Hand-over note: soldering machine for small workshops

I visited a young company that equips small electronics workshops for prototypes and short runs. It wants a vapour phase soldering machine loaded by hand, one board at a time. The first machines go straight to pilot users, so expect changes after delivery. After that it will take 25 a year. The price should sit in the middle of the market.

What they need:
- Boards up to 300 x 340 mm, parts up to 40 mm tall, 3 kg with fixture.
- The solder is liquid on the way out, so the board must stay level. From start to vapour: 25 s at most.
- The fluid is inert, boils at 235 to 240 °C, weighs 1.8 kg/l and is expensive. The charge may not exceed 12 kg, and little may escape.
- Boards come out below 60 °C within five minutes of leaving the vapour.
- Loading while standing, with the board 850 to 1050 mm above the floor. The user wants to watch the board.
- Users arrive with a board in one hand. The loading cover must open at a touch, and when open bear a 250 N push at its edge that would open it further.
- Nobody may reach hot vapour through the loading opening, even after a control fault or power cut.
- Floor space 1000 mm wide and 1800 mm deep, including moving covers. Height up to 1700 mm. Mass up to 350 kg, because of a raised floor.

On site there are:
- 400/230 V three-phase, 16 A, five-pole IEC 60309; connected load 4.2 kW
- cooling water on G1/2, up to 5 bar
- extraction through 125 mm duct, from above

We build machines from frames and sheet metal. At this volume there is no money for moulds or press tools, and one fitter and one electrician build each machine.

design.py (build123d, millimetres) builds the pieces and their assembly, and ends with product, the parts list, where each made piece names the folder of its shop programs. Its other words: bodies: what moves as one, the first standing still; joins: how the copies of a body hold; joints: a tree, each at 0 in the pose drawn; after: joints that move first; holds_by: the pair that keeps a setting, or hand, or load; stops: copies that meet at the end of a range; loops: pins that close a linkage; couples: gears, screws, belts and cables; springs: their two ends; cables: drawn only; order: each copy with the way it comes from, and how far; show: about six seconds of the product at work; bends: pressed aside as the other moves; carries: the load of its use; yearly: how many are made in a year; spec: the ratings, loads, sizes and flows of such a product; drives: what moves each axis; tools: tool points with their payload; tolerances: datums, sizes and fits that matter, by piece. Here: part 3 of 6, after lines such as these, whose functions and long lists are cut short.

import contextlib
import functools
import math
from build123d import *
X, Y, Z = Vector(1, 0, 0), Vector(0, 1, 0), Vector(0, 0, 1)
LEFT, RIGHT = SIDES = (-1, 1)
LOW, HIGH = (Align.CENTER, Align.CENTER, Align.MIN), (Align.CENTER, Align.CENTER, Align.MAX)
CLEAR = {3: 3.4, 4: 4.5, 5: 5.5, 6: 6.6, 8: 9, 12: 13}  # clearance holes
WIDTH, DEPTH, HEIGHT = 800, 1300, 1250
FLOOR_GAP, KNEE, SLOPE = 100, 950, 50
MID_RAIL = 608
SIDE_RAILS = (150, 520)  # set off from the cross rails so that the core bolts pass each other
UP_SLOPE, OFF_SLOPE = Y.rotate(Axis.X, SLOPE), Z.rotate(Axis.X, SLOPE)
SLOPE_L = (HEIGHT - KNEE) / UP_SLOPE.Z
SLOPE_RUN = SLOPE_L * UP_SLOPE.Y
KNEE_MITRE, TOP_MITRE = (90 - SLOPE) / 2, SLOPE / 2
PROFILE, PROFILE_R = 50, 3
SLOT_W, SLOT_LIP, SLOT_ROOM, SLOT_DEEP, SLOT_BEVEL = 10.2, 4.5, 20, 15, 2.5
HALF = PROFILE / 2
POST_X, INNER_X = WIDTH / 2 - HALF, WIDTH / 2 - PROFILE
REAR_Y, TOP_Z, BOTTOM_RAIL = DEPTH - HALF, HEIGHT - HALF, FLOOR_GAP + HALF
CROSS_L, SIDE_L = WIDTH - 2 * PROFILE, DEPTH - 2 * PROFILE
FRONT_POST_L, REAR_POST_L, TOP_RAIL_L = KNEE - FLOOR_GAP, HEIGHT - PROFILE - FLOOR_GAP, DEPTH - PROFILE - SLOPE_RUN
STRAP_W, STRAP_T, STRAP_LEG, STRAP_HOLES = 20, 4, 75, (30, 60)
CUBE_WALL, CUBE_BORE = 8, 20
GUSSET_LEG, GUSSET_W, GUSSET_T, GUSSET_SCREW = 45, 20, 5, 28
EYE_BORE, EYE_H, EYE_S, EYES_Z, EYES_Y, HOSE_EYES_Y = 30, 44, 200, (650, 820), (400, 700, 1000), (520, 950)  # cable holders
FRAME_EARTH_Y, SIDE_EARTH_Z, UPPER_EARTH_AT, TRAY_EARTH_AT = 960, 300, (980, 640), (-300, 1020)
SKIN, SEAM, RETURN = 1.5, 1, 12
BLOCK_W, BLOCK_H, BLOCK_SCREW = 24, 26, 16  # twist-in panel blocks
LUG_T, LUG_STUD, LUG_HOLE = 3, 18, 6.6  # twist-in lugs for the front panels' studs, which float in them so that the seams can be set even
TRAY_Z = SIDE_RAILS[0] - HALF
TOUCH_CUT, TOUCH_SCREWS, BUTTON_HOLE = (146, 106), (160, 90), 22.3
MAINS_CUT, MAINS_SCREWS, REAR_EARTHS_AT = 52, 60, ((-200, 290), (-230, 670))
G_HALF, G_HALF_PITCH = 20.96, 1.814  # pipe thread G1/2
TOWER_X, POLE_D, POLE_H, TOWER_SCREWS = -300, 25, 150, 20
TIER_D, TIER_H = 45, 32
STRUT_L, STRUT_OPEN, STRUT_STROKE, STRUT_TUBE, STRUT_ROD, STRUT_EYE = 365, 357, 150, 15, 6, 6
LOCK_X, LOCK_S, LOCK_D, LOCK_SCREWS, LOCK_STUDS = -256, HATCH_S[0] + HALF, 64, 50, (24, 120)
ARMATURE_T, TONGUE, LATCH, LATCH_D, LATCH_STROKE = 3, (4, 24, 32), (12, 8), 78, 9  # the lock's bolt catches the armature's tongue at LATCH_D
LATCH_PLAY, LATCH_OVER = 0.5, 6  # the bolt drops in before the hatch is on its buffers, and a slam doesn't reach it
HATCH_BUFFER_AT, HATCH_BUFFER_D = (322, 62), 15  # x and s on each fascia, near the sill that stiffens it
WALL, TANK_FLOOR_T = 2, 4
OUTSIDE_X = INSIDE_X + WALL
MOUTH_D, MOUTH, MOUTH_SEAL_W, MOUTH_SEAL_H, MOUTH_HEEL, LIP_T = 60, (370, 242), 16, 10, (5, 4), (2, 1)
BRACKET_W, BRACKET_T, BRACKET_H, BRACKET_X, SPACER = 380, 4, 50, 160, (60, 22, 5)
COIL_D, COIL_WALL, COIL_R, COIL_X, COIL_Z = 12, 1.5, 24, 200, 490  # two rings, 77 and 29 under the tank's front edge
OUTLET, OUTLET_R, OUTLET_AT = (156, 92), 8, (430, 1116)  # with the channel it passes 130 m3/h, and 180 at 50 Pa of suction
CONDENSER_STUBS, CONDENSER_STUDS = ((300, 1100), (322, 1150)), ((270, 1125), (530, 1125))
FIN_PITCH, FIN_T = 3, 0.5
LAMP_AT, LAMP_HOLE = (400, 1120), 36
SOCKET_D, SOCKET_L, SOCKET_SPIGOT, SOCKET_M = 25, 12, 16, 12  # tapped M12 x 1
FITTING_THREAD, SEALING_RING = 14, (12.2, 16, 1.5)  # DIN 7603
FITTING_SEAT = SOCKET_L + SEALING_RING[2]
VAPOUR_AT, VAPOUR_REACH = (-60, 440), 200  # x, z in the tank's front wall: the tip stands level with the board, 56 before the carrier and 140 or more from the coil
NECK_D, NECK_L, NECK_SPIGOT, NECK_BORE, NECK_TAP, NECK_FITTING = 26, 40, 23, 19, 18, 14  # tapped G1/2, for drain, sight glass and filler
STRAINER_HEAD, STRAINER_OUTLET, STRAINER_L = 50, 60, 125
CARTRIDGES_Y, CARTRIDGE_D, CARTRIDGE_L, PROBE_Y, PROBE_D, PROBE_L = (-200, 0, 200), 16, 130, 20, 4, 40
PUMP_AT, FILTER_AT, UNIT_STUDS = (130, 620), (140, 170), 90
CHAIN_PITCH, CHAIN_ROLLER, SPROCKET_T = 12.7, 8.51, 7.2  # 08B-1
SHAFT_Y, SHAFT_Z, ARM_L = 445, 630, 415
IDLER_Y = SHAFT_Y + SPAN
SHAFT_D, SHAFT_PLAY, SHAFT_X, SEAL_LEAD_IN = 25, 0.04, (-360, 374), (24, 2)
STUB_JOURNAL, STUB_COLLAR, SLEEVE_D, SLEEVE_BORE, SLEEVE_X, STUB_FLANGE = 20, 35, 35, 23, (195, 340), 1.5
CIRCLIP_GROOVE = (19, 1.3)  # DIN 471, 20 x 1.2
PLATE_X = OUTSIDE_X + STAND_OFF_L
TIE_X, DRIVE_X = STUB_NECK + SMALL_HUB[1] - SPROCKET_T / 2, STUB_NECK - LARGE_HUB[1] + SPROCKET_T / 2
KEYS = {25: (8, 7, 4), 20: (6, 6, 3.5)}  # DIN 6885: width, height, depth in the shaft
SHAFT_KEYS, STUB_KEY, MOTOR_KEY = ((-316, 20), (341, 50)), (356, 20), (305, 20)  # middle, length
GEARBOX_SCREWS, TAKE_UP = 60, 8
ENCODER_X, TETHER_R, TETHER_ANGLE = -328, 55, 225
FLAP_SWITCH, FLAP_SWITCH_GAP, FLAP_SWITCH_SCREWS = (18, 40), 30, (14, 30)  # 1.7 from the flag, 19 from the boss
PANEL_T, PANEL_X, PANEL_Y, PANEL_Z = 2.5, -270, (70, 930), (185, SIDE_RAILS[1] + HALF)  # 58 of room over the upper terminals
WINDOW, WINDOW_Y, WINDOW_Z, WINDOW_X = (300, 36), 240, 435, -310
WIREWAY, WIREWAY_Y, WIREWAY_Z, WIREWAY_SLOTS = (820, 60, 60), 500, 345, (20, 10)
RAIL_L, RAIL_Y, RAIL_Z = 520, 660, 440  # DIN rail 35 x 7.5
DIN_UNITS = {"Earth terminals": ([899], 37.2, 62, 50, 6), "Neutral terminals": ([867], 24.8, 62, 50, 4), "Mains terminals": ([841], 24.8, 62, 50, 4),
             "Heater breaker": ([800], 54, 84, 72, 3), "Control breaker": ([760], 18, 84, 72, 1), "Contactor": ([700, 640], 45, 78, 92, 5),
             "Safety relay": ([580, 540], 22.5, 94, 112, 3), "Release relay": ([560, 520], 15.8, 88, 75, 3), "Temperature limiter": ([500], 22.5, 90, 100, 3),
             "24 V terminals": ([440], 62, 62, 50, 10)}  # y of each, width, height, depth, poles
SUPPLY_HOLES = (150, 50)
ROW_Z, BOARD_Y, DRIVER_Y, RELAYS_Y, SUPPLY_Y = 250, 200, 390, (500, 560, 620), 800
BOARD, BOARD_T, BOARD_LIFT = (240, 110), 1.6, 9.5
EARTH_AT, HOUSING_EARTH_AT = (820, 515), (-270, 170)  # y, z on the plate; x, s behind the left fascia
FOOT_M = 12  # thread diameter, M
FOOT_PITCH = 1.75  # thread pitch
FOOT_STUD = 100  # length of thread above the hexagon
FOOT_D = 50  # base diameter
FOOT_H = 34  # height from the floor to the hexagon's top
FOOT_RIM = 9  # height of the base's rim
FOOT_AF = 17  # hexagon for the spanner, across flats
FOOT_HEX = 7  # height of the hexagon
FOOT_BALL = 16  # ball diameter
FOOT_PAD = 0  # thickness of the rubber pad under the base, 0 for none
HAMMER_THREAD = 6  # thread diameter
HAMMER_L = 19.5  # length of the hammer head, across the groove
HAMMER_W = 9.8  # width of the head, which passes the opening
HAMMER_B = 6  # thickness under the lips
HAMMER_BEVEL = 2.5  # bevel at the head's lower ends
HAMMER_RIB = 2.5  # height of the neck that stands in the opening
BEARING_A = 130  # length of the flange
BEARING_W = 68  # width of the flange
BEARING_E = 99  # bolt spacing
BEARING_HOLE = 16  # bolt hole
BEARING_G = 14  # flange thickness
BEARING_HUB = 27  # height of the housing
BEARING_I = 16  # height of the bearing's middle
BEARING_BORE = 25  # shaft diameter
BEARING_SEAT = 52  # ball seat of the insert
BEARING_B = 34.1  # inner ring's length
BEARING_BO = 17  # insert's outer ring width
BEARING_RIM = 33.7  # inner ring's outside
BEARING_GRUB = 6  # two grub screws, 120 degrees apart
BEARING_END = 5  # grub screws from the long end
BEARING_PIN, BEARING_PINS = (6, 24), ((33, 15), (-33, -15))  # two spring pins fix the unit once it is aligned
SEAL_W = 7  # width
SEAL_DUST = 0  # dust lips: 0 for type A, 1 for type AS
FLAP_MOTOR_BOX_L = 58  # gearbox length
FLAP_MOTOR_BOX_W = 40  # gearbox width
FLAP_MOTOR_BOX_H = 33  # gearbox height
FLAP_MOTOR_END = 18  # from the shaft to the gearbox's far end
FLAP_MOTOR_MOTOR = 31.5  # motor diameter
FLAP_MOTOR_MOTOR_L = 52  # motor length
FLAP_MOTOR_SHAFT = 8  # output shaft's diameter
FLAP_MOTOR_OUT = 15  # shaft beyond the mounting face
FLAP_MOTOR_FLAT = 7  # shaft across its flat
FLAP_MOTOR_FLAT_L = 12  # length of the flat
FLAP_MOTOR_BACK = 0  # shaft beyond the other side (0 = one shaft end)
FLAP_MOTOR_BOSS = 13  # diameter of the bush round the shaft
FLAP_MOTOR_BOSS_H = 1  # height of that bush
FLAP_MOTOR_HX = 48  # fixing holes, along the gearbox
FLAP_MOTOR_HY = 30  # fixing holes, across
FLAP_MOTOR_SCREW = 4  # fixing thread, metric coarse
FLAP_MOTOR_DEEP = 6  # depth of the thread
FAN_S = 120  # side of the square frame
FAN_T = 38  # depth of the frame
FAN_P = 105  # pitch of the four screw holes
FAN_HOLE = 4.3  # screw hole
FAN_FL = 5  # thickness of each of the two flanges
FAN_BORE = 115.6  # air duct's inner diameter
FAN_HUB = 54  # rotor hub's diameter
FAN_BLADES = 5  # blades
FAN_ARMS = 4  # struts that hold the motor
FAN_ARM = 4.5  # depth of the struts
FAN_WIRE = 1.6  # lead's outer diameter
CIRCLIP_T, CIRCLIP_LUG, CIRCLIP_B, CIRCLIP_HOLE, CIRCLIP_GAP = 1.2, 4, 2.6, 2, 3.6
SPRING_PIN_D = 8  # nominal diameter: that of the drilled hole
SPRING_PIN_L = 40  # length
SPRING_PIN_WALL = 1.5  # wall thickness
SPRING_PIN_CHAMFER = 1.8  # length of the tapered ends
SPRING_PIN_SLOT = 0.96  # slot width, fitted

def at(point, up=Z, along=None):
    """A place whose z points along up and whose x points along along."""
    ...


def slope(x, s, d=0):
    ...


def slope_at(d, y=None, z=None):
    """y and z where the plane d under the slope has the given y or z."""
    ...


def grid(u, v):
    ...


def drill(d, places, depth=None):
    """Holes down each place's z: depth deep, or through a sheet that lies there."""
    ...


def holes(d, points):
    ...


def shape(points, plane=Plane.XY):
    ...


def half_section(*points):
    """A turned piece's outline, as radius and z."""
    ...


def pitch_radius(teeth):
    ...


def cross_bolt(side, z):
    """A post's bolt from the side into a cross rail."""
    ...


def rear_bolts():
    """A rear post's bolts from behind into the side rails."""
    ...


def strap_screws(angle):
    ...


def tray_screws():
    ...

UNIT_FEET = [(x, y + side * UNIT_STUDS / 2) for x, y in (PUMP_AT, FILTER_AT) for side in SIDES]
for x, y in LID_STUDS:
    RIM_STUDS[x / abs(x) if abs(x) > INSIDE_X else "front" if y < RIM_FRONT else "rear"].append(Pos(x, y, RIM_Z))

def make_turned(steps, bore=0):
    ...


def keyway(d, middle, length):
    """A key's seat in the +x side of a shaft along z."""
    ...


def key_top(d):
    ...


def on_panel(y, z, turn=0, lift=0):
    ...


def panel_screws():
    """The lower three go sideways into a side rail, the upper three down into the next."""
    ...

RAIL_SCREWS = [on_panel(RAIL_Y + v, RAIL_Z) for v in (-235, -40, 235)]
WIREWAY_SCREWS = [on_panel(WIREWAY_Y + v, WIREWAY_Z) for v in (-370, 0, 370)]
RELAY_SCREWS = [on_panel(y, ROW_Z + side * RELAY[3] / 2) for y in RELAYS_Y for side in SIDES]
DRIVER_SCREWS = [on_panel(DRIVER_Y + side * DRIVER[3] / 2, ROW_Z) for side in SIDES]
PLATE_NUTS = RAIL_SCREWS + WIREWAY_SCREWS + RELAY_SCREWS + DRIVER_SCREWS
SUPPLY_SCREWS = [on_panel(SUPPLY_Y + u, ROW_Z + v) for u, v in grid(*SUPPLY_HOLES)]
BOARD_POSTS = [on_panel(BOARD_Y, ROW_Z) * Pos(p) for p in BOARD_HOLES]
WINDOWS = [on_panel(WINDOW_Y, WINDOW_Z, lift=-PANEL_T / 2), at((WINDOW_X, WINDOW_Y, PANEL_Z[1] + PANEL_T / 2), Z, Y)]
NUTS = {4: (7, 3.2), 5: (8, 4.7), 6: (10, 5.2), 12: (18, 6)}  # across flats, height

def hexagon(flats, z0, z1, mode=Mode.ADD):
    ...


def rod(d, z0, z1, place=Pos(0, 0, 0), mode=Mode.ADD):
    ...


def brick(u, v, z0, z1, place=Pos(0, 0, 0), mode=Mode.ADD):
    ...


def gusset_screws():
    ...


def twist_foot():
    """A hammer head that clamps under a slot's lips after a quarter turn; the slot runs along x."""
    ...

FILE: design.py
def make_cable_holder():
    eye = at((0, 0, EYE_H), X)
    with BuildPart() as holder:
        twist_foot()
        rod(20, 0, 3)
        brick(10, 10, 3, EYE_H)
        rod(EYE_BORE + 5, -5, 5, eye)
        rod(EYE_BORE, -5, 5, eye, Mode.SUBTRACT)
    return holder.part


def make_earth_block():
    with BuildPart() as block:
        twist_foot()
        rod(20, 0, 3)
        rod(5, 3, 13)
    return block.part


def make_panel_block():
    reach = HALF - SKIN
    with BuildPart() as block:
        twist_foot()
        brick(BLOCK_W, BLOCK_W, 0, BLOCK_H)
        brick(BLOCK_W, reach, 6, BLOCK_H, Pos(0, reach / 2))
        drill(5, [at((0, reach, BLOCK_SCREW), Y)], 14)
    return block.part


def make_panel_lug():
    reach = HALF - SKIN
    with BuildPart() as lug:
        twist_foot()
        brick(BLOCK_W, BLOCK_W, 0, 8)
        brick(BLOCK_W, reach, 4, 8, Pos(0, reach / 2))
        brick(BLOCK_W, LUG_T, 4, LUG_STUD + 10, Pos(0, reach - LUG_T / 2))
        drill(LUG_HOLE, [at((0, reach, LUG_STUD), Y)], LUG_T)
    return lug.part


def make_hatch_buffer():
    with BuildPart() as buffer:
        rod(HATCH_BUFFER_D, 0, MOUTH_D - PROFILE - WALL)
        rod(4, -10, 0)
    return buffer.part


def strut_eye(x, way):
    with BuildPart() as eye:
        rod(12, -STRUT_EYE / 2, STRUT_EYE / 2, Pos(x, 0))
        brick(13, 9.6, -STRUT_EYE / 2, STRUT_EYE / 2, Pos(x + way * 6.5, 0))
        rod(10.8, 13, 16, at((x, 0, 0), X * way))
        rod(6.1, -STRUT_EYE / 2, STRUT_EYE / 2, Pos(x, 0), Mode.SUBTRACT)
    return eye.part


STRUT_END = STRUT_STROKE + 46


def make_strut_tube():
    along = at((0, 0, 0), X)
    with BuildPart() as tube:
        rod(STRUT_TUBE, 16, STRUT_END, along)
        rod(STRUT_TUBE - 2.8, 22, STRUT_END - 16, along, Mode.SUBTRACT)
        rod(STRUT_ROD + 0.1, 22, STRUT_END, along, Mode.SUBTRACT)
        add(strut_eye(0, 1))
    return tube.part


def make_strut_rod():
    along = at((0, 0, 0), X)
    with BuildPart() as piston:
        rod(STRUT_TUBE - 2.9, STRUT_END - 24, STRUT_END - 16, along)
        rod(STRUT_ROD, STRUT_END - 16, STRUT_L - 16, along)
        add(strut_eye(STRUT_L, -1))
    return piston.part


LATCH_MID = LOCK_D - LATCH_D + LATCH[1] / 2


def make_guard_lock():
    """Its face lies on z = 0, with a slot for the armature's tongue; its foot, on the +x side, sits on the housing's wall."""
    wide, foot = -LOCK_X - OUTSIDE_X, LOCK_STUDS[1] - LOCK_D
    with BuildPart() as lock:
        brick(2 * wide, 40, -40, 0)
        brick(4, 40, -foot - 10, -40, Pos(wide - 2, 0))
        drill(CLEAR[5], [at((wide, side * LOCK_STUDS[0] / 2, -foot), X) for side in SIDES])
        brick(10, 34, -26, 0, mode=Mode.SUBTRACT)
        brick(LATCH[0] + 0.1, LATCH[1] + 0.1, 0, 20, at((0, 0, LATCH_MID), X, Y), Mode.SUBTRACT)
        brick(LATCH[0] + 4.1, LATCH[1] + 0.1, 20, 24 + LATCH_STROKE, at((0, 0, LATCH_MID), X, Y), Mode.SUBTRACT)
    return lock.part


def make_lock_bolt():
    """The lock's spring holds it out and its solenoid draws it back; the closing hatch pushes it aside by its bevel."""
    wide, high = LATCH
    with BuildPart() as bolt:
        extrude(shape([(-4, -high / 2), (20, -high / 2), (20, high / 2), (3, high / 2), (-4, 1 - high / 2)], Plane.XZ), wide / 2, both=True)
        brick(4, wide + 4, -high / 2, high / 2, Pos(22, 0))
    return bolt.part


def make_lock_armature():
    catch = LATCH_D - PROFILE - WALL
    with BuildPart() as armature:
        brick(70, 30, 0, ARMATURE_T)
        brick(*TONGUE[:2], 0, TONGUE[2])
        brick(TONGUE[0], LATCH[0] + 5, catch - LATCH[1] - LATCH_OVER, catch + LATCH_PLAY, mode=Mode.SUBTRACT)
        drill(CLEAR[6], [Pos(side * LOCK_SCREWS / 2, 0, ARMATURE_T) for side in SIDES], ARMATURE_T)
    return armature.part


def make_tower_pole():
    with BuildPart() as pole:
        with BuildSketch():
            SlotOverall(2 * TOWER_SCREWS + 16, 40)
            holes(CLEAR[6], [(side * TOWER_SCREWS, 0) for side in SIDES])
        extrude(amount=8)
        rod(POLE_D, 8, POLE_H)
        rod(TIER_D, POLE_H, POLE_H + 20)
        rod(POLE_D - 8, 0, POLE_H, mode=Mode.SUBTRACT)
    return pole.part


def make_tower_lamp():
    with BuildPart() as lamp:
        rod(TIER_D, 0, TIER_H)
        chamfer(lamp.edges().filter_by(GeomType.CIRCLE), 1)
    return lamp.part


# ---- Bought: drive


def make_sprocket(teeth, bore, hub):
    seat, flank, pitch = 0.505 * CHAIN_ROLLER, 0.12 * CHAIN_ROLLER * (teeth + 2), pitch_radius(teeth)
    spread, tip, top = 70 - 45 / teeth, pitch + 2.5, hub[1] - SPROCKET_T / 2
    way = Vector(-1, 0).rotate(Axis.Z, -spread)
    end, centre = Vector(pitch, 0) + way * seat, Vector(pitch, 0) + way * (seat + flank)
    on, off = (centre - way.rotate(Axis.Z, math.degrees(reach / flank)) * flank for reach in (3, 6))
    with BuildSketch() as gap:
        with BuildLine():
            for hand in SIDES:
                ThreePointArc(*[(p.X, hand * p.Y) for p in (end, on, off)])
            ThreePointArc(end, (pitch - seat, 0), (end.X, -end.Y))
            Line(off, (off.X, -off.Y))
        make_face()
    with BuildPart() as sprocket:
        with BuildSketch(Plane.XY.offset(-SPROCKET_T / 2)):
            Circle(tip)
            with PolarLocations(0, teeth):
                add(gap.sketch, mode=Mode.SUBTRACT)
        extrude(amount=SPROCKET_T)
        rod(hub[0], SPROCKET_T / 2, top)
        rod(bore, -SPROCKET_T, top, mode=Mode.SUBTRACT)
        brick(key_top(bore) + 0.3, KEYS[bore][0], -SPROCKET_T, top, Pos(key_top(bore) / 2 + 0.15, 0), Mode.SUBTRACT)
        drill(6, [at((hub[0] / 2, 0, 14), X)], hub[0] / 2)
    return sprocket.part


def make_chain(pins):  # rollers between two bands of plates
    ring = pins[::-1]
    inward = [Z.cross(b - a).normalized() for a, b in zip(ring[-1:] + ring, ring[1:] + ring[:1])]
    with BuildPart() as chain:
        with BuildSketch(Plane.XY.offset(SPROCKET_T / 2 + 0.3)):
            Polygon(*[p - way * 5.5 for p, way in zip(ring, inward)], align=None)
            Polygon(*[p + way * 5.5 for p, way in zip(ring, inward)], align=None, mode=Mode.SUBTRACT)
        extrude(amount=3.4, dir=Z)
        mirror(about=Plane.XY)
        with Locations(*pins):
            Cylinder(CHAIN_ROLLER / 2, 17)
    return chain.part


WORM_OFFSET, GEARBOX_DEEP = 40, 71
WORM_AXIS = at((-WORM_OFFSET, 0, -GEARBOX_DEEP / 2), -Y, X)


def make_gearbox():
    with BuildPart() as box:
        brick(100, 100, -GEARBOX_DEEP, 0)
        fillet(box.edges().filter_by(Axis.Z), 12)
        rod(60, -50, 50, WORM_AXIS)
        rod(70, 50, 90, WORM_AXIS)
        rod(STUB_JOURNAL + 0.1, -GEARBOX_DEEP, 0, mode=Mode.SUBTRACT)
        rod(40.1, -GEARBOX_DEEP + 10, -10, mode=Mode.SUBTRACT)
        drill(8, [Pos(p) for p in grid(GEARBOX_SCREWS, GEARBOX_SCREWS)], 16)
    return box.part

def make_gearbox_shaft():
    with BuildPart() as shaft:
        add(make_turned([(STUB_JOURNAL - 0.02, -GEARBOX_DEEP, -GEARBOX_DEEP + 10.1), (40, -GEARBOX_DEEP + 10.1, -10.1), (STUB_JOURNAL - 0.02, -10.1, DRIVE_X + 5 - PLATE_X)]))
        extrude(keyway(STUB_JOURNAL, MOTOR_KEY[0] - PLATE_X, MOTOR_KEY[1]), STUB_JOURNAL / 2, mode=Mode.SUBTRACT)
    return shaft.part


def make_swing_motor():
    with BuildPart() as motor:
        brick(80, 80, 0, 80)
        chamfer(motor.edges().filter_by(Axis.Z), 8)
        brick(16, 30, 40, 70, Pos(-48, 0))
    return motor.part


def make_swing_brake():
    with BuildPart() as brake:
        rod(56, 0, 29)
        chamfer(brake.edges().sort_by(Axis.Z)[-1], 2)
    return brake.part


def make_encoder_case():
    with BuildPart() as case:
        rod(58, 0, 24)
        with BuildSketch():
            with Locations((TETHER_R - 12, 0)):
                SlotCenterToCenter(24, 16)
            holes(CLEAR[5], [(TETHER_R, 0)])
        extrude(amount=1)
        rod(34.1, 0, 24, mode=Mode.SUBTRACT)
        rod(40.1, 5.9, 18.1, mode=Mode.SUBTRACT)
    return case.part


def make_encoder_hub():
    return make_turned([(34, 0, 6), (40, 6, 18), (34, 18, 28)], SHAFT_D - SHAFT_PLAY)


def make_round_switch():
    with BuildPart() as switch:
        rod(SOCKET_M, -55, 0)
    return switch.part


def make_block_switch():
    """It lies on z = 0, its sensing face at y = 0."""
    side, length = FLAP_SWITCH
    with BuildPart() as switch:
        brick(side, length, 0, side, Pos(0, -length / 2))
        drill(CLEAR[4], [Pos(0, -v, side) for v in FLAP_SWITCH_SCREWS], side)
    return switch.part


# ---- Bought: heat, fluid and water


def make_cartridge():
    with BuildPart() as heater:
        rod(CARTRIDGE_D - 0.03, 0, CARTRIDGE_L)
        rod(CARTRIDGE_D - 2, CARTRIDGE_L, CARTRIDGE_L + 6)
    return heater.part


def make_plate_probe():
    with BuildPart() as probe:
        rod(PROBE_D, 2 - PROBE_L, 0)
        rod(7, 0, 12)
    return probe.part


def make_screw_in(stem, reach, head, high, bore=0):
    """A sensor or fitting for an M12 x 1 socket: its stem reaches into the tank, its head stands outside."""
    with BuildPart() as fitting:
        hexagon(17, 0, 7)
        rod(SOCKET_M, -FITTING_THREAD, 0)
        rod(head, 7, high)
        if reach:
            rod(stem, -FITTING_SEAT - WALL - reach, -FITTING_THREAD)
        if bore:
            rod(bore, -FITTING_THREAD, high, mode=Mode.SUBTRACT)
    return fitting.part


def make_vapour_probe():
    """What drips from the coil onto its root falls off at the collar."""
    with BuildPart() as probe:
        add(make_screw_in(3, VAPOUR_REACH, 10, 36))
        rod(10, -2, 0, Pos(0, 0, -FITTING_SEAT - WALL - 40))
    return probe.part


STRAINER_PORT = at((0, STRAINER_HEAD / 2, STRAINER_OUTLET), Y, Z)
STRAINER_TAIL = at((0, -48, STRAINER_L - 9), -Y, X)


def make_fluid_strainer():
    head = STRAINER_OUTLET - 15, STRAINER_OUTLET + 15
    with BuildPart() as strainer:
        rod(G_HALF, -NECK_FITTING, 0)
        rod(22, 0, head[0])
        brick(STRAINER_HEAD, STRAINER_HEAD, *head)
        rod(56, head[1], STRAINER_L)
        rod(9, -22, 0, STRAINER_TAIL)  # the bowl's drain
        rod(13, -NECK_FITTING, head[1] + 3, mode=Mode.SUBTRACT)
        rod(50, head[1] + 3, STRAINER_L - 3, mode=Mode.SUBTRACT)
        drill(SOCKET_M, [STRAINER_PORT], FITTING_THREAD + 1)
        drill(6, [STRAINER_PORT, STRAINER_TAIL], STRAINER_HEAD / 2)
    return strainer.part


def make_sight_glass():
    with BuildPart() as body:
        rod(G_HALF, -NECK_FITTING, 0)
        hexagon(27, 0, 10)
        rod(16, -NECK_FITTING, 10, mode=Mode.SUBTRACT)
    return body.part


def make_sight_pane():
    with BuildPart() as pane:
        rod(16, 2, 8)
    return pane.part


FILLER_MOUTH = at((45, 0, 85), X, Z)


def make_filler():
    with BuildPart() as filler:
        rod(G_HALF, -NECK_FITTING, 0)
        rod(21, 0, 85)
        rod(40, -60, 0, FILLER_MOUTH)
        rod(15, -NECK_FITTING, 85, mode=Mode.SUBTRACT)
        drill(34, [FILLER_MOUTH], 52.5)
    return filler.part


def make_filler_cap():
    with BuildPart() as cap:
        rod(46, -10, 4)
        chamfer(cap.edges().filter_by(GeomType.CIRCLE), 1)
        rod(40, -10, 0, mode=Mode.SUBTRACT)
    return cap.part


def make_catch_bowl():
    with BuildPart() as bowl:
        add(make_screw_in(0, 0, 40, 100))
        fillet(bowl.edges().sort_by(Axis.Z)[-1], 8)
        rod(8, -FITTING_THREAD, 12, mode=Mode.SUBTRACT)
        rod(34, 12, 94, mode=Mode.SUBTRACT)
    return bowl.part


def make_drain_cock():
    with BuildPart() as cock:
        rod(SOCKET_M, -FITTING_THREAD, 0)
        rod(16, 0, 85)
        hexagon(22, 85, 120)
        rod(9, 120, 135)
        rod(26, 8, 45, at((0, 0, 104), -Y))
        rod(6, -FITTING_THREAD, 135, mode=Mode.SUBTRACT)
    return cock.part


def make_emptying_cock():  # G1/2 spigot and hose tail inside, lever and spout outside
    with BuildPart() as cock:
        rod(9, -36, -16)
        rod(G_HALF, -16, 0)
        hexagon(27, 0, 30)
        rod(9, 30, 50)
        rod(8, 0, 22, at((0, 0, 16), -Y))
        brick(45, 3, 11, 21, Pos(17, -22))
        rod(6, -36, 50, mode=Mode.SUBTRACT)
    return cock.part


def unit_foot():
    brick(44, UNIT_STUDS + 20, 0, 3)
    drill(CLEAR[5], [Pos(0, side * UNIT_STUDS / 2) for side in SIDES])


def make_pump():
    along = at((0, 0, 30), -X, Y)
    with BuildPart() as pump:
        unit_foot()
        rod(56, -60, 40, along)
        brick(50, 50, 40, 70, along)
        for side in SIDES:
            rod(9, 55, 75, Pos(-55, side * 14))
    return pump.part


def make_filter():
    with BuildPart() as housing:
        unit_foot()
        rod(64, 3, 150)
        brick(66, 66, 150, 180)
        for side in SIDES:
            rod(9, 180, 200, Pos(side * 18, 0))
    return housing.part


def make_condenser():
    """x = 0 lies on the right wall's inner face; y and z are the machine's."""
    near, far = (OUTLET_AT[0] + side * (OUTLET[0] // 2 + 4) for side in SIDES)
    with BuildPart() as condenser:
        with Locations(*[(-19, y, OUTLET_AT[1]) for y in range(near, far + 1, FIN_PITCH)]):
            Box(34, FIN_T, OUTLET[1] + 8)
        for y, z in CONDENSER_STUBS:
            rod(10, y - 5, far + 4, at((-20, 0, z), Y))
            rod(10, -20, 30, at((0, y, z), X))
        rod(10, CONDENSER_STUBS[0][1] - 6, CONDENSER_STUBS[1][1] + 6, Pos(-20, far + 2))
        for (y, z), edge in zip(CONDENSER_STUDS, (near, far - 2)):
            brick(abs(edge - y) + 20, 14, -2.5, 0, at((0, (y + edge) / 2, z), X, Y))
            drill(CLEAR[5], [at((0, y, z), X)])
    return condenser.part


def make_coil_elbow():
    with BuildPart() as elbow:
        hexagon(19, -12, 6)
        brick(16, 16, 6, 32)
        rod(10, 8, 35, at((0, 0, 24), X))
        rod(COIL_D, -12, 0, mode=Mode.SUBTRACT)
        rod(8, 0, 28, mode=Mode.SUBTRACT)
        rod(7, 0, 35, at((0, 0, 24), X), Mode.SUBTRACT)
    return elbow.part


def make_bulkhead():  # G1/2 spigot inside, G1/2 socket outside
    with BuildPart() as union:
        rod(G_HALF, -26, 0)
        hexagon(27, 0, 22)
        rod(G_HALF, 7, 22, mode=Mode.SUBTRACT)
        rod(13, -26, 22, mode=Mode.SUBTRACT)
    return union.part


def water_body(length):
    """A brass body along z with a G1/2 socket at z = 0."""
    hexagon(27, 0, length)
    rod(G_HALF, 0, 14, mode=Mode.SUBTRACT)


def make_strainer():
    with BuildPart() as strainer:
        water_body(55)
        rod(G_HALF, 55, 67)
        rod(22, 8, 42, at((0, 0, 26), (-1, 0, 0.6)))
        rod(13, 0, 67, mode=Mode.SUBTRACT)
    return strainer.part


def make_water_unit(head):
    """The valve with its coil, or the flow switch with its head, and a hose tail."""
    with BuildPart() as unit:
        water_body(60)
        rod(10, 60, 85)
        brick(head, head, 10, 52, at((0, 0, 36), X, Z))
        rod(7, 0, 85, mode=Mode.SUBTRACT)
    return unit.part


def make_lamp_holder():
    with BuildPart() as holder:
        rod(46, 0, 2)
        rod(LAMP_HOLE, -16, 0)
        rod(30, -45, -16)
    return holder.part


def make_lamp_glass():
    with BuildPart() as glass:
        rod(42, 2, 20)
        fillet(glass.edges().sort_by(Axis.Z)[-1], 10)
    return glass.part


# ---- Bought: switchgear and controls


def fixing_slots(unit, screws):
    with BuildSketch() as slots:
        with Locations(*[(unit.inverse() * screw).position for screw in screws]):
            SlotOverall(10, CLEAR[4])
    return slots.sketch


def make_din_rail():
    half = [(12.5, 1), (12.5, 7.5), (17.5, 7.5), (17.5, 6.5), (13.5, 6.5), (13.5, 0)]
    with BuildPart() as rail:
        extrude(shape(half + [(-u, v) for u, v in half[::-1]], Plane.YZ), RAIL_L / 2, both=True)
        extrude(fixing_slots(on_panel(RAIL_Y, RAIL_Z), RAIL_SCREWS), 3, mode=Mode.SUBTRACT)
    return rail.part


def make_din_unit(wide, high, deep, poles):
    """A unit that clips over the rail's lips, with a row of terminal screws on each shoulder."""
    shoulder = 0.7 * deep
    half = [(17.5, 7.5), (17.5, 6.5), (16, 6.5), (16, 3), (high / 2, 3), (high / 2, shoulder), (22.5, shoulder), (22.5, deep)]
    with BuildPart() as unit:
        extrude(shape(half + [(-u, v) for u, v in half[::-1]], Plane.YZ), wide / 2, both=True)
        drill(min(5, wide / poles - 2), [Pos(((k + 0.5) / poles - 0.5) * wide, side * (high / 2 - 5), shoulder) for k in range(poles) for side in SIDES], 4)
    return unit.part


def make_wireway():
    (length, wide, high), (pitch, slot) = WIREWAY, WIREWAY_SLOTS
    with BuildPart() as duct:
        brick(length, wide, 0, high)
        brick(length, wide - 4, 2, high, mode=Mode.SUBTRACT)
        with Locations((0, 0, 8)):
            with GridLocations(pitch, 0, length // pitch, 1):
                Box(slot, wide, high, align=LOW, mode=Mode.SUBTRACT)
        extrude(fixing_slots(on_panel(WIREWAY_Y, WIREWAY_Z), WIREWAY_SCREWS), 3, mode=Mode.SUBTRACT)
    return duct.part


def make_wireway_cover():
    length, wide, high = WIREWAY
    with BuildPart() as cover:
        brick(length, wide + 3, high - 3, high + 1.5)
        brick(length, wide, high - 3, high, mode=Mode.SUBTRACT)
    return cover.part


def make_eared_unit(length, wide, high, screws):
    """A solid state relay or motor driver on a base 3 thick, with a screw well at each end."""
    places = [Pos(side * screws / 2, 0, high) for side in SIDES]
    with BuildPart() as unit:
        brick(length, wide, 0, high)
        for side in SIDES:
            brick(length - screws + 10, 12, 3, high, Pos(side * length / 2, 0), Mode.SUBTRACT)
        drill(CLEAR[4], places, high)
        drill(7, [Pos(u, v, high) for u, v in grid(length - 12, wide - 18)], 4)
    return unit.part


def make_power_supply():
    with BuildPart() as supply:
        brick(215, 115, 0, 30)
        brick(34, 115, 17, 30, Pos(107.5, 0), Mode.SUBTRACT)
        drill(6.5, [Pos(99, 9.5 * k, 17) for k in range(-4, 5)], 2)
        drill(56, [Pos(-68, 0, 30)], 3)
        drill(4, [at(p, -Z) for p in grid(*SUPPLY_HOLES)], 4)
    return supply.part


def make_edge_grommet():
    with BuildPart() as grommet:
        for grow, half in ((6, PANEL_T / 2 + 1.5), (0, PANEL_T / 2)):
            with BuildSketch():
                SlotOverall(WINDOW[0] + 6, WINDOW[1] + 6)
                if not grow:
                    SlotOverall(*WINDOW, mode=Mode.SUBTRACT)
            extrude(amount=half, both=True, mode=Mode.ADD if grow else Mode.SUBTRACT)
        with BuildSketch():
            SlotOverall(WINDOW[0] - 4, WINDOW[1] - 4)
        extrude(amount=2 * PANEL_T, both=True, mode=Mode.SUBTRACT)
    return grommet.part


def make_operator_collar(d, high):
    with BuildPart() as collar:
        rod(d, 0, high)
        rod(22, -12, 0)
    return collar.part


def make_stop_head():
    with BuildPart() as head:
        revolve(half_section((0, 0), (12, 0), (12, 9), (20, 13), (20, 22), (0, 22)), Axis.Z)
        fillet(head.edges().sort_by(Axis.Z)[-1], 6)
    return head.part


def make_switch_knob():
    with BuildPart() as knob:
        rod(34, 0, 5)
        brick(9, 40, 5, 20)
    return knob.part


def make_contact_block(wide, high, deep):
    with BuildPart() as block:
        rod(29, 0, 12)
        brick(wide, high, 12, deep)
        rod(22, 0, 12, mode=Mode.SUBTRACT)
    return block.part


def make_touch_panel():
    with BuildPart() as panel:
        brick(TOUCH_SCREWS[0] + 14, TOUCH_CUT[1] + 18, 0, 9)
        fillet(panel.edges().filter_by(Axis.Z), 5)
        brick(TOUCH_CUT[0] - 2, TOUCH_CUT[1] - 2, -34, 0)
        brick(118, 88, 7, 9, mode=Mode.SUBTRACT)
        drill(4, [at(p, -Z) for p in grid(*TOUCH_SCREWS)], 7.5)
    return panel.part


def make_mains_inlet():
    with BuildPart() as inlet:
        brick(75, 75, 0, 9)
        fillet(inlet.edges().filter_by(Axis.Z), 6)
        rod(56, 9, 50)
        rod(50, 13, 50, mode=Mode.SUBTRACT)
        for k in range(5):
            rod(7 if k == 0 else 5, 13, 46, Rot(0, 0, 72 * k) * Pos(0, -13.25))
        rod(MAINS_CUT - 2, -22, 0)
        drill(CLEAR[4], [at(p, -Z) for p in grid(MAINS_SCREWS, MAINS_SCREWS)], 9)
    return inlet.part


# ---- Bought: catalogue units

def make_foot_stud():
    ball = FOOT_PAD + 3 + FOOT_BALL / 2 - FOOT_H
    with BuildPart() as stud:
        Cylinder(FOOT_M / 2, FOOT_STUD, align=(Align.CENTER, Align.CENTER, Align.MIN))
        chamfer(stud.edges().sort_by(Axis.Z)[-1], FOOT_PITCH * 0.6)
        with BuildSketch():
            RegularPolygon(FOOT_AF / 2, 6, major_radius=False)
        extrude(amount=-FOOT_HEX)
        with Locations((0, 0, ball)):
            Sphere(FOOT_BALL / 2)
            Cylinder(FOOT_BALL * 0.29, -FOOT_HEX - ball, align=(Align.CENTER, Align.CENTER, Align.MIN))
    return stud.part


def make_foot_base():
    floor = -FOOT_H
    ball = floor + FOOT_PAD + 3 + FOOT_BALL / 2
    top = ball + FOOT_BALL * 0.24  # the socket closes over the ball and holds it
    with BuildPart() as base:
        with BuildSketch(Plane.XZ):
            with BuildLine():
                Polyline((0, floor + FOOT_PAD), (FOOT_D / 2, floor + FOOT_PAD), (FOOT_D / 2, floor + FOOT_PAD + FOOT_RIM), (FOOT_BALL * 0.85, top - FOOT_BALL * 0.2), (FOOT_BALL * 0.72, top), (0, top), close=True)
            make_face()
        revolve(axis=Axis.Z)
        fillet(base.edges().filter_by(GeomType.CIRCLE).group_by(SortBy.RADIUS)[-1].sort_by(Axis.Z)[-1], FOOT_RIM * 0.4)
        if FOOT_PAD:  # the rubber pad, set in a little from the rim
            with Locations((0, 0, floor)):
                Cylinder(FOOT_D / 2 - 1, FOOT_PAD, align=(Align.CENTER, Align.CENTER, Align.MIN))
        with Locations((0, 0, ball)):
            Sphere(FOOT_BALL / 2 + 0.1, mode=Mode.SUBTRACT)
    return base.part


def make_hammer_nut():
    with BuildPart() as nut:
        with BuildSketch(Plane.YZ):
            with BuildLine():
                Polyline((-HAMMER_L / 2, 0), (-HAMMER_L / 2, HAMMER_BEVEL - HAMMER_B), (HAMMER_BEVEL - HAMMER_L / 2, -HAMMER_B), (HAMMER_L / 2 - HAMMER_BEVEL, -HAMMER_B), (HAMMER_L / 2, HAMMER_BEVEL - HAMMER_B), (HAMMER_L / 2, 0), close=True)
            make_face()
        extrude(amount=HAMMER_W / 2, both=True)
        with BuildSketch() as plan:
            Rectangle(HAMMER_W, HAMMER_L)
            fillet([v for v in plan.vertices() if v.X * v.Y > 0], HAMMER_W * 0.45)  # two corners are round, so that it can turn one way
        extrude(amount=-HAMMER_B, mode=Mode.INTERSECT)
        with BuildSketch() as neck:
            Rectangle(HAMMER_W, HAMMER_W)
            fillet([v for v in neck.vertices() if v.X * v.Y > 0], HAMMER_W * 0.45)  # the neck's other corners stop it at a quarter turn
        extrude(amount=HAMMER_RIB)
        Cylinder(HAMMER_THREAD / 2, 4 * HAMMER_B, mode=Mode.SUBTRACT)
    return nut.part


def make_bearing_housing():
    with BuildPart() as housing:
        with BuildSketch():
            Circle(BEARING_W / 2)
            with Locations((-BEARING_E / 2, 0), (BEARING_E / 2, 0)):
                Circle((BEARING_A - BEARING_E) / 2)
            make_hull()
        extrude(amount=BEARING_G)
        fillet(housing.edges().group_by(Axis.Z)[-1], 1.5)
        with Locations((0, 0, BEARING_G)):
            Cone(BEARING_W / 2 - 2, 0.46 * BEARING_W, BEARING_HUB - BEARING_G, align=(Align.CENTER, Align.CENTER, Align.MIN))
        with Locations(Pos(0, 0, (BEARING_G + BEARING_HUB) / 2 + 1) * Rot(0, 0, -50) * Rot(0, 90, 0)):  # the grease nipple
            Cylinder(3.5, BEARING_W / 2 + 4, align=(Align.CENTER, Align.CENTER, Align.MIN))
            Cylinder(2.2, BEARING_W / 2 + 8, align=(Align.CENTER, Align.CENTER, Align.MIN))
        with Locations((0, 0, BEARING_I)):
            Sphere(BEARING_SEAT / 2 + 0.05, mode=Mode.SUBTRACT)  # the insert swivels in this seat
        with Locations((0, 0, BEARING_I / 2)):
            Box(BEARING_SEAT + 0.1, BEARING_BO + 0.6, BEARING_I, mode=Mode.SUBTRACT)  # the insert goes in here, turned on edge
        Cylinder(0.43 * BEARING_W, 0.7 * BEARING_G, mode=Mode.SUBTRACT)  # the back is hollow
        with Locations((-BEARING_E / 2, 0), (BEARING_E / 2, 0)):
            Cylinder(BEARING_HOLE / 2, 3 * BEARING_G, mode=Mode.SUBTRACT)
        drill(BEARING_PIN[0], [Pos(*spot, BEARING_G) for spot in BEARING_PINS], BEARING_G)
    return housing.part


def make_bearing_outer_ring():
    with BuildPart() as ring:
        Sphere(BEARING_SEAT / 2)
        Cylinder(BEARING_SEAT, BEARING_BO, mode=Mode.INTERSECT)
        Cylinder(BEARING_RIM / 2 + 0.05, BEARING_BO, mode=Mode.SUBTRACT)
        with Locations((0, 0, -BEARING_BO / 2), (0, 0, BEARING_BO / 2)):
            Cylinder(0.2 * BEARING_RIM + 0.3 * BEARING_SEAT, 2.4, mode=Mode.SUBTRACT)  # the seals lie a little deep
    return Pos(0, 0, BEARING_I) * ring.part


def bearing_grubs():
    return [Rot(0, 0, turn) * at((BEARING_RIM / 2, 0, BEARING_B - BEARING_END), X) for turn in (-60, 60)]


def make_bearing_inner_ring():
    with BuildPart() as ring:
        Cylinder(BEARING_RIM / 2, BEARING_B, align=(Align.CENTER, Align.CENTER, Align.MIN))
        chamfer(ring.edges().filter_by(GeomType.CIRCLE), 0.6)
        Cylinder(BEARING_BORE / 2, 3 * BEARING_B, mode=Mode.SUBTRACT)
        drill(BEARING_GRUB, bearing_grubs(), BEARING_RIM / 2)
    return ring.part


def make_shaft_seal(shaft, seat):
    r, h, w = shaft / 2, (seat - shaft) / 2, SEAL_W  # h is the room between shaft and housing
    ring = [(0.93, 0), (1, 0.1), (1, 0.9), (0.93, 1), (0.76, 1), (0.72, 0.95), (0.72, 0.28)]
    # the lip touches the shaft at 0.72 of the width: steep (45 deg) on the oil side, shallow (25 deg) on the air side
    lip = [(0.3, 0.28), (0.25, 0.42), (0.3, 0.56), (0.3, 0.76), (0.36, 0.8), (0.36, 0.88), (0.3, 0.95), (0.23, 0.95), (0, 0.72), (0.205, 0.28), (0.22, 0)]
    with BuildPart() as seal:
        with BuildSketch(Plane.XZ):
            with BuildLine():
                Polyline(*[(r + a * h, b * w) for a, b in ring], *[(r + a * w, b * w) for a, b in lip], close=True)
            make_face()
            with Locations((r + 0.34 * w, 0.66 * w)):
                Circle(0.07 * w)  # the garter spring, in its groove, a little to the air side of the edge
            if SEAL_DUST:
                with BuildLine():
                    Polyline(*[(r + a * w, b * w) for a, b in [(0.25, 0.02), (0.25, 0.2), (0, 0.1), (0, 0.04)]], close=True)
                make_face()
        revolve(axis=Axis.Z)
    return seal.part


def make_flap_motor_gearbox():
    mid = FLAP_MOTOR_END - FLAP_MOTOR_BOX_L / 2
    with BuildPart() as gearbox:
        with Locations((mid, 0, -FLAP_MOTOR_BOX_H / 2)):
            Box(FLAP_MOTOR_BOX_L, FLAP_MOTOR_BOX_W, FLAP_MOTOR_BOX_H)
        fillet(gearbox.edges().filter_by(Axis.Z), 3)
        with BuildSketch(Plane.XY.offset(-2)):
            with Locations((mid, 0)):
                RectangleRounded(FLAP_MOTOR_BOX_L, FLAP_MOTOR_BOX_W, 3)
                RectangleRounded(FLAP_MOTOR_BOX_L - 0.8, FLAP_MOTOR_BOX_W - 0.8, 2.6, mode=Mode.SUBTRACT)
        extrude(amount=-0.4, mode=Mode.SUBTRACT)  # the joint under the cover plate
        with Locations((0, 0, FLAP_MOTOR_BOSS_H / 2)):
            Cylinder(FLAP_MOTOR_BOSS / 2, FLAP_MOTOR_BOSS_H)
        with Locations((0, 0, -FLAP_MOTOR_BOX_H / 2)):
            Cylinder(FLAP_MOTOR_SHAFT / 2 + 0.05, 2 * FLAP_MOTOR_BOX_H, mode=Mode.SUBTRACT)
        with Locations(*[(mid + x * FLAP_MOTOR_HX / 2, y * FLAP_MOTOR_HY / 2, -FLAP_MOTOR_DEEP / 2) for x in (-1, 1) for y in (-1, 1)]):
            Cylinder(FLAP_MOTOR_SCREW / 2, FLAP_MOTOR_DEEP, mode=Mode.SUBTRACT)
    return gearbox.part


def make_flap_motor_motor():
    back = FLAP_MOTOR_END - FLAP_MOTOR_BOX_L - FLAP_MOTOR_MOTOR_L
    with BuildPart() as motor:
        with Locations(Location((back + FLAP_MOTOR_MOTOR_L / 2, 0, -FLAP_MOTOR_BOX_H / 2), (0, 90, 0))):
            Cylinder(FLAP_MOTOR_MOTOR / 2, FLAP_MOTOR_MOTOR_L)
        fillet(motor.faces().sort_by(Axis.X)[0].edges(), 1.5)
        with Locations(Location((back - 1.2, 0, -FLAP_MOTOR_BOX_H / 2), (0, 90, 0))):
            Cylinder(FLAP_MOTOR_MOTOR * 0.2, 2.4)  # the rear bearing
    return motor.part


def make_flap_motor_tags():
    back = FLAP_MOTOR_END - FLAP_MOTOR_BOX_L - FLAP_MOTOR_MOTOR_L
    with BuildPart() as tags:
        with Locations((back - 4, FLAP_MOTOR_MOTOR * 0.33, -FLAP_MOTOR_BOX_H / 2), (back - 4, -FLAP_MOTOR_MOTOR * 0.33, -FLAP_MOTOR_BOX_H / 2)):
            Box(8, 0.5, 2.8)
            Cylinder(0.6, 3, rotation=(90, 0, 0), mode=Mode.SUBTRACT)
    return tags.part


def make_flap_motor_shaft():
    with BuildPart() as shaft:
        with Locations((0, 0, (FLAP_MOTOR_OUT - FLAP_MOTOR_BOX_H - FLAP_MOTOR_BACK) / 2)):
            Cylinder(FLAP_MOTOR_SHAFT / 2, FLAP_MOTOR_OUT + FLAP_MOTOR_BOX_H + FLAP_MOTOR_BACK)
        chamfer(shaft.edges().filter_by(GeomType.CIRCLE), 0.4)
        with Locations((FLAP_MOTOR_FLAT, 0, FLAP_MOTOR_OUT - FLAP_MOTOR_FLAT_L / 2)):
            Box(FLAP_MOTOR_SHAFT, FLAP_MOTOR_SHAFT, FLAP_MOTOR_FLAT_L, mode=Mode.SUBTRACT)
        if FLAP_MOTOR_BACK:
            with Locations((FLAP_MOTOR_FLAT, 0, FLAP_MOTOR_FLAT_L / 2 - FLAP_MOTOR_BOX_H - FLAP_MOTOR_BACK)):
                Box(FLAP_MOTOR_SHAFT, FLAP_MOTOR_SHAFT, FLAP_MOTOR_FLAT_L, mode=Mode.SUBTRACT)
    return shaft.part


def make_fan_frame():
    with BuildPart() as frame:
        with BuildSketch(Plane.XY, Plane.XY.offset(FAN_T - FAN_FL)):
            RectangleRounded(FAN_S, FAN_S, (FAN_S - FAN_P) * 0.42)
        extrude(amount=FAN_FL)
        with Locations((0, 0, FAN_T / 2)):
            Cylinder(FAN_S / 2 - 0.2, FAN_T)
            Cylinder(FAN_BORE / 2, FAN_T, mode=Mode.SUBTRACT)
        with Locations((0, 0, FAN_ARM / 2)):
            Cylinder(FAN_HUB / 2, FAN_ARM)  # motor's base, with the circuit board inside
        reach = (FAN_BORE + 1 - FAN_HUB) / 2 + 1
        for k in range(FAN_ARMS):
            with Locations(Location((0, 0, 0), (0, 0, 360 / FAN_ARMS * k - 90)) * Location((FAN_HUB / 2 - 1 + reach / 2, 0, FAN_ARM / 2))):
                Box(reach, 2 * FAN_WIRE + 1.4, FAN_ARM)
        with Locations(*[(x, y, FAN_T / 2) for x in (-FAN_P / 2, FAN_P / 2) for y in (-FAN_P / 2, FAN_P / 2)]):
            Cylinder(FAN_HOLE / 2, FAN_T, mode=Mode.SUBTRACT)
        with Locations((0, -FAN_HUB / 2 + 1 - FAN_S / 2, FAN_WIRE / 2)):
            Box(2 * FAN_WIRE + 0.1, FAN_S, FAN_WIRE + 0.1, mode=Mode.SUBTRACT)  # the leads' channel, out through the flange
    return frame.part


def make_fan_rotor():
    low, high = FAN_ARM + 0.4, FAN_T - 0.5
    tall, tip = high - low - 0.8, FAN_BORE / 2 - 0.012 * FAN_S - 0.1
    with BuildPart() as blade:
        for r, lean in ((FAN_HUB / 2 - 0.6, 48), (tip + 2, 28)):
            c, s = math.cos(math.radians(lean)), math.sin(math.radians(lean))
            half = tall / s / 2 * 0.94
            with BuildSketch(Plane((r, 0, (low + high) / 2), (0, c, s), (1, 0, 0))):
                with BuildLine():
                    ThreePointArc((-half, 0), (0, half * 0.14 + 0.5 + FAN_S / 150), (half, 0))
                    ThreePointArc((half, 0), (0, half * 0.14), (-half, 0))
                make_face()
        loft()
        with Locations((0, 0, (low + high) / 2)):
            Cylinder(tip, high - low, mode=Mode.INTERSECT)
    with BuildPart() as rotor:
        with Locations((0, 0, (low + high) / 2)):
            Cylinder(FAN_HUB / 2, high - low)
        fillet(rotor.edges().group_by(Axis.Z)[-1], FAN_HUB * 0.04)
        for k in range(FAN_BLADES):
            add(blade.part.rotate(Axis.Z, 360 / FAN_BLADES * k))
    return rotor.part


def make_circlip():
    inner, across = CIRCLIP_GROOVE[0] / 2, (CIRCLIP_GAP + CIRCLIP_LUG) / 2
    with BuildPart() as ring:
        with BuildSketch() as flat:
            with Locations((0, 0.2 * CIRCLIP_B)):
                Circle(inner + 0.8 * CIRCLIP_B)  # off centre: the ring thins toward its lugs
            with Locations((-across, -0.6 * inner), (across, -0.6 * inner)):
                Rectangle(CIRCLIP_LUG, inner + CIRCLIP_LUG, align=(Align.CENTER, Align.MAX))
            Circle(inner + CIRCLIP_LUG, mode=Mode.INTERSECT)
            Circle(inner, mode=Mode.SUBTRACT)
            Rectangle(CIRCLIP_GAP, inner + 2 * CIRCLIP_LUG, align=(Align.CENTER, Align.MAX), mode=Mode.SUBTRACT)
            fillet(flat.vertices(), 0.15 * CIRCLIP_B)
            down = math.sqrt((inner + CIRCLIP_LUG - CIRCLIP_HOLE) ** 2 - across ** 2)
            holes(CIRCLIP_HOLE, [(side * across, -down) for side in SIDES])  # for the pliers
        extrude(amount=CIRCLIP_T)
    return ring.part


def make_spring_pin_pin():
    with BuildPart() as pin:
        with Locations((0, 0, -SPRING_PIN_L / 2)):
            Cylinder(SPRING_PIN_D / 2, SPRING_PIN_L)
            chamfer(pin.edges().filter_by(GeomType.CIRCLE), SPRING_PIN_CHAMFER, 0.5 * SPRING_PIN_WALL)
            Cylinder(SPRING_PIN_D / 2 - SPRING_PIN_WALL, SPRING_PIN_L, mode=Mode.SUBTRACT)
        with Locations((0, -SPRING_PIN_D / 2, -SPRING_PIN_L / 2)):
            Box(SPRING_PIN_SLOT, SPRING_PIN_D, SPRING_PIN_L, mode=Mode.SUBTRACT)
    return pin.part


# ---- Where each copy stands, in the order of assembly

AT, WHERE, BODIES, JOINS, ORDER, EARTHS = {}, {}, {"frame": []}, [], [], {}
OPEN = [(ORDER, "frame")]


def stand(piece, places, body=None):
    """Sets copies of a piece, and gives their names."""
    names = []
    for place in places if isinstance(places, list) else [places]:
        AT.setdefault(piece, []).append(place)
        names.append(f"{piece}-{len(AT[piece])}")
        WHERE[names[-1]] = place
    BODIES.setdefault(body or OPEN[-1][1], []).extend(names)
    return names


def step(names, *moves, **how):
    """One step: the moves lead from the place outward."""
    way = {"path": [list(m) for m in moves]} if len(moves) > 1 else {"from": list(moves[0].normalized()), "travel": moves[0].length} if moves else {}
    OPEN[-1][0].append({"put": list(names), **way, **how})


def join(how, names, *others):
    JOINS.extend([name, other, how] for name in names for other in others)


def up(place):
    return place.z_axis.direction


def put(piece, places, *moves, body=None, **joins):
    """Puts copies in by the given moves, or each along its own z by a given distance."""
    names = stand(piece, places, body)
    if moves and not isinstance(moves[0], Vector):
        ways = {}
        for name in names:
            ways.setdefault(tuple(round(v, 3) + 0 for v in up(WHERE[name])), []).append(name)
        for alike in ways.values():
            step(alike, up(WHERE[alike[0]]) * moves[0])
    else:
        step(names, *moves)
    for how, others in joins.items():
        join(how, names, *others)
    return names


def twist_in(piece, places):
    names = stand(piece, places)
    for name in names:
        step([name], up(WHERE[name]) * 30, turn={"at": list(WHERE[name].position), "axis": list(up(WHERE[name])), "angle": 90})
    return names


@contextlib.contextmanager
def group(name, *moves, body=None, **how):
    """What is built aside first, and then goes in by the given moves."""
    OPEN.append(([], body or OPEN[-1][1]))
    yield
    steps = OPEN.pop()[0]
    OPEN[-1][0].append({"group": name, "steps": steps})
    step(["@" + name], *moves, **how)


def lifted(places, by):
    return [p * Pos(0, 0, by) for p in places]


def hammer_nuts(places):
    twist_in("Hammer nut", lifted(places, -SLOT_LIP))


def studs(places, on, t=WALL, piece="Clinch stud M5x12"):
    """Clinched into a sheet t thick, from behind."""
    put(piece, lifted(places, -t), -30, press=on)


def weld_studs(places, on, size="M5x12"):
    """They need no hole, so that the walls stay tight."""
    put(f"Weld stud {size}", places, 50, weld=on)


def earthed(name, stud):
    EARTHS[name] = put("Earth terminal", stud, 40)[0]
    put("Earth washer", stud * Pos(0, 0, 1), 40)
    put("Nut M5", stud * Pos(0, 0, 1.6), 40)


def sealed_in(piece, wall, way_in=90):
    """A fitting, on a copper ring, in the socket that stands at that place."""
    put("Sealing ring", wall * Pos(0, 0, SOCKET_L), 90)
    put(piece, wall * Pos(0, 0, FITTING_SEAT), way_in)


def clamp_in(piece, places):
    """Fittings that a quarter turn clamps in the nearest profile's slot."""
    for name, place in zip(twist_in(piece, places), places):
        join("clamp", [name], min(PROFILES, key=lambda p: (PROFILES[p].distance_to(place.position))))


def across(x, spot, way, along=None):
    return at((x, *spot), X * way, along)


HAND = {LEFT: "left", RIGHT: "right"}
SHAFT, IDLER = (SHAFT_Y, SHAFT_Z), (IDLER_Y, SHAFT_Z)
PROFILES = {}


def member(piece, place, length, *moves):
    name = put(piece, place, *moves)
    PROFILES[name[0]] = Edge.make_line(place.position, place.position + up(place) * length)
    return place


def side_frame(side):
    x = side * POST_X
    front = member(f"Front post {HAND[side]}", Pos(x, HALF, FLOOR_GAP), FRONT_POST_L)
    for z in SIDE_RAILS:
        member("Side rail", at((x, PROFILE, z), Y, X), SIDE_L, Y * 100)
    for z, way in ((SIDE_RAILS[0], 1), (SIDE_RAILS[1], -1), (SIDE_RAILS[1], 1)):
        place = at((x, PROFILE, z + way * HALF), X * way, Y)
        screws = [place * p for p in gusset_screws()]
        hammer_nuts(screws)
        put("Gusset", place, Y * 40 + Z * way * 40)
        put("Slot screw M6x16", lifted(screws, GUSSET_T), 20)
    rear = member(f"Rear post {HAND[side]}", Pos(x, REAR_Y, FLOOR_GAP), REAR_POST_L, Y * 100)
    put("Core bolt", lifted([rear * p for p in rear_bolts()], -SLOT_DEEP), 90)
    member("Slope post", at(slope(x, 0, HALF), UP_SLOPE, X), SLOPE_L, Z * 100)
    mitre_strap("Knee strap", at((x, *slope_at(PROFILE, y=PROFILE)), -X, Z), 2 * KNEE_MITRE)
    member("Top rail", at((x, SLOPE_RUN, TOP_Z), Y, X), TOP_RAIL_L, Z * 100)
    mitre_strap("Brow strap", at((x, *slope_at(PROFILE, z=HEIGHT - PROFILE)), -X, UP_SLOPE), 2 * TOP_MITRE)
    put("Corner cube", at((x, REAR_Y, TOP_Z), Z, X if side == RIGHT else Y), Z * 100)
    put("Cube screw", [cube_screw(side, way) for way in (Y, Z)], 90)
    return front, rear


def bolt_up(side, posts):
    """Screws a side frame to the cross rails; then its feet go in."""
    put("Core bolt", lifted([post * cross_bolt(side, MID_RAIL) for post in posts], -SLOT_DEEP), 90)
    put("Cube screw", lifted([post * cross_bolt(side, BOTTOM_RAIL) for post in posts], SLOT_LIP - PROFILE), 90)
    for post in posts:
        x, y, _ = post.position
        with group(f"{HAND[side]} foot {y:.0f}", Z * -100):
            step(stand("Foot stud", Pos(x, y, FOOT_H)) + stand("Foot base", Pos(x, y, FOOT_H)))
            put("Foot nut", Pos(x, y, FLOOR_GAP - 2.5 - NUTS[12][1]), 50)
            put("Washer M12", Pos(x, y, FLOOR_GAP - 2.5), 50)


def cube_screw(side, way):
    return at(Vector(side * POST_X, REAR_Y, TOP_Z) + way * (CUBE_WALL - HALF), way)


def mitre_strap(piece, place, angle):
    screws = [place * p for p in strap_screws(angle)]
    hammer_nuts(screws)
    put(piece, place, place.y_axis.direction * 60)
    put("Slot screw M6x16", lifted(screws, STRAP_T), 30)


# 1. Frame
with group("left side frame"):
    LEFT_POSTS = side_frame(LEFT)
for y in (HALF, REAR_Y):
    for z in (BOTTOM_RAIL, MID_RAIL):
        member("Cross rail", at((-INNER_X, y, z), X, Y), CROSS_L, X * 100)
bolt_up(LEFT, LEFT_POSTS)
with group("right side frame", X * 200):
    RIGHT_POSTS = side_frame(RIGHT)
bolt_up(RIGHT, RIGHT_POSTS)
hammer_nuts(tray_screws())
UNIT_FIXINGS = [Pos(*spot, TRAY_Z) for spot in UNIT_FEET]

with group("base", Z * -60):
    TRAY_EARTH = at((*TRAY_EARTH_AT, TRAY_Z), Z, -Y)
    studs([*UNIT_FIXINGS, TRAY_EARTH], put("Base tray", Pos(0, 0, TRAY_Z - SKIN)), SKIN)
    earthed("base", TRAY_EARTH)
put("Slot screw M6x12", lifted(tray_screws(), SKIN), 30)
put("Fluid pump", Pos(*PUMP_AT, TRAY_Z), 1300)
put("Fluid filter", Pos(*FILTER_AT, TRAY_Z), 1300)
put("Nut M5", lifted(UNIT_FIXINGS, 3), 30)

# 2. Electrical plate
hammer_nuts(panel_screws())
with group("electrics", X * 100, Z * 1200):
    panel = put("Electrical plate", Pos(0, 0, 0))
    studs([on_panel(*EARTH_AT)], panel, PANEL_T)
    put("Clinch nut M4", [p * Pos(0, 0, -PANEL_T) * Rot(180, 0, 0) for p in PLATE_NUTS], 30, press=panel)
    put("Board stand-off", lifted(BOARD_POSTS, -PANEL_T), -30, press=panel)
    for place in WINDOWS:
        put("Edge grommet", place, 20, snap=panel)
    din_rail = put("DIN rail", on_panel(RAIL_Y, RAIL_Z), 120)
    put("Button screw M4x6", lifted(RAIL_SCREWS, 1), 120)
    for y, piece in sorted(((y, piece) for piece, (ys, *_) in DIN_UNITS.items() for y in ys), reverse=True):
        put(piece, on_panel(y, RAIL_Z), Y * -900, clamp=din_rail)  # each also clips on and off from the front, by a sprung foot
    put("Wireway", on_panel(WIREWAY_Y, WIREWAY_Z), 120)
    put("Button screw M4x8", lifted(WIREWAY_SCREWS, 2), 120)
    put("Solid state relay", [on_panel(y, ROW_Z, 90) for y in RELAYS_Y], 120)
    put("Swing driver", on_panel(DRIVER_Y, ROW_Z), 120)
    put("Button screw M4x8", lifted(RELAY_SCREWS + DRIVER_SCREWS, 3), 120)
    put("Power supply", on_panel(SUPPLY_Y, ROW_Z), 120)
    put("Button screw M4x6", [p * Pos(0, 0, -PANEL_T) * Rot(180, 0, 0) for p in SUPPLY_SCREWS], 30)
    put("Controller board", on_panel(BOARD_Y, ROW_Z, lift=BOARD_LIFT), 120)
    put("Board screw", lifted(BOARD_POSTS, BOARD_LIFT + BOARD_T), 120)
    earthed("plate", on_panel(*EARTH_AT, 180))
    put("Wireway cover", on_panel(WIREWAY_Y, WIREWAY_Z), 120, clamp=["Wireway-1"])  # it clips over ribs on the duct's fingers
for screw in lifted(panel_screws()[:3], PANEL_T):
    put("Slot screw M6x12", screw, X * 110, Z * 1200)
put("Slot screw M6x12", lifted(panel_screws()[3:], PANEL_T), 30)

# 3. Process housing: TIG welded, then heaters and insulation
SEATS = [at((side * BRACKET_X, y, MID_RAIL + HALF), Z, X) for y in (HALF, REAR_Y) for side in SIDES]
hammer_nuts(SEATS)
put("Thermal spacer", SEATS, 30)
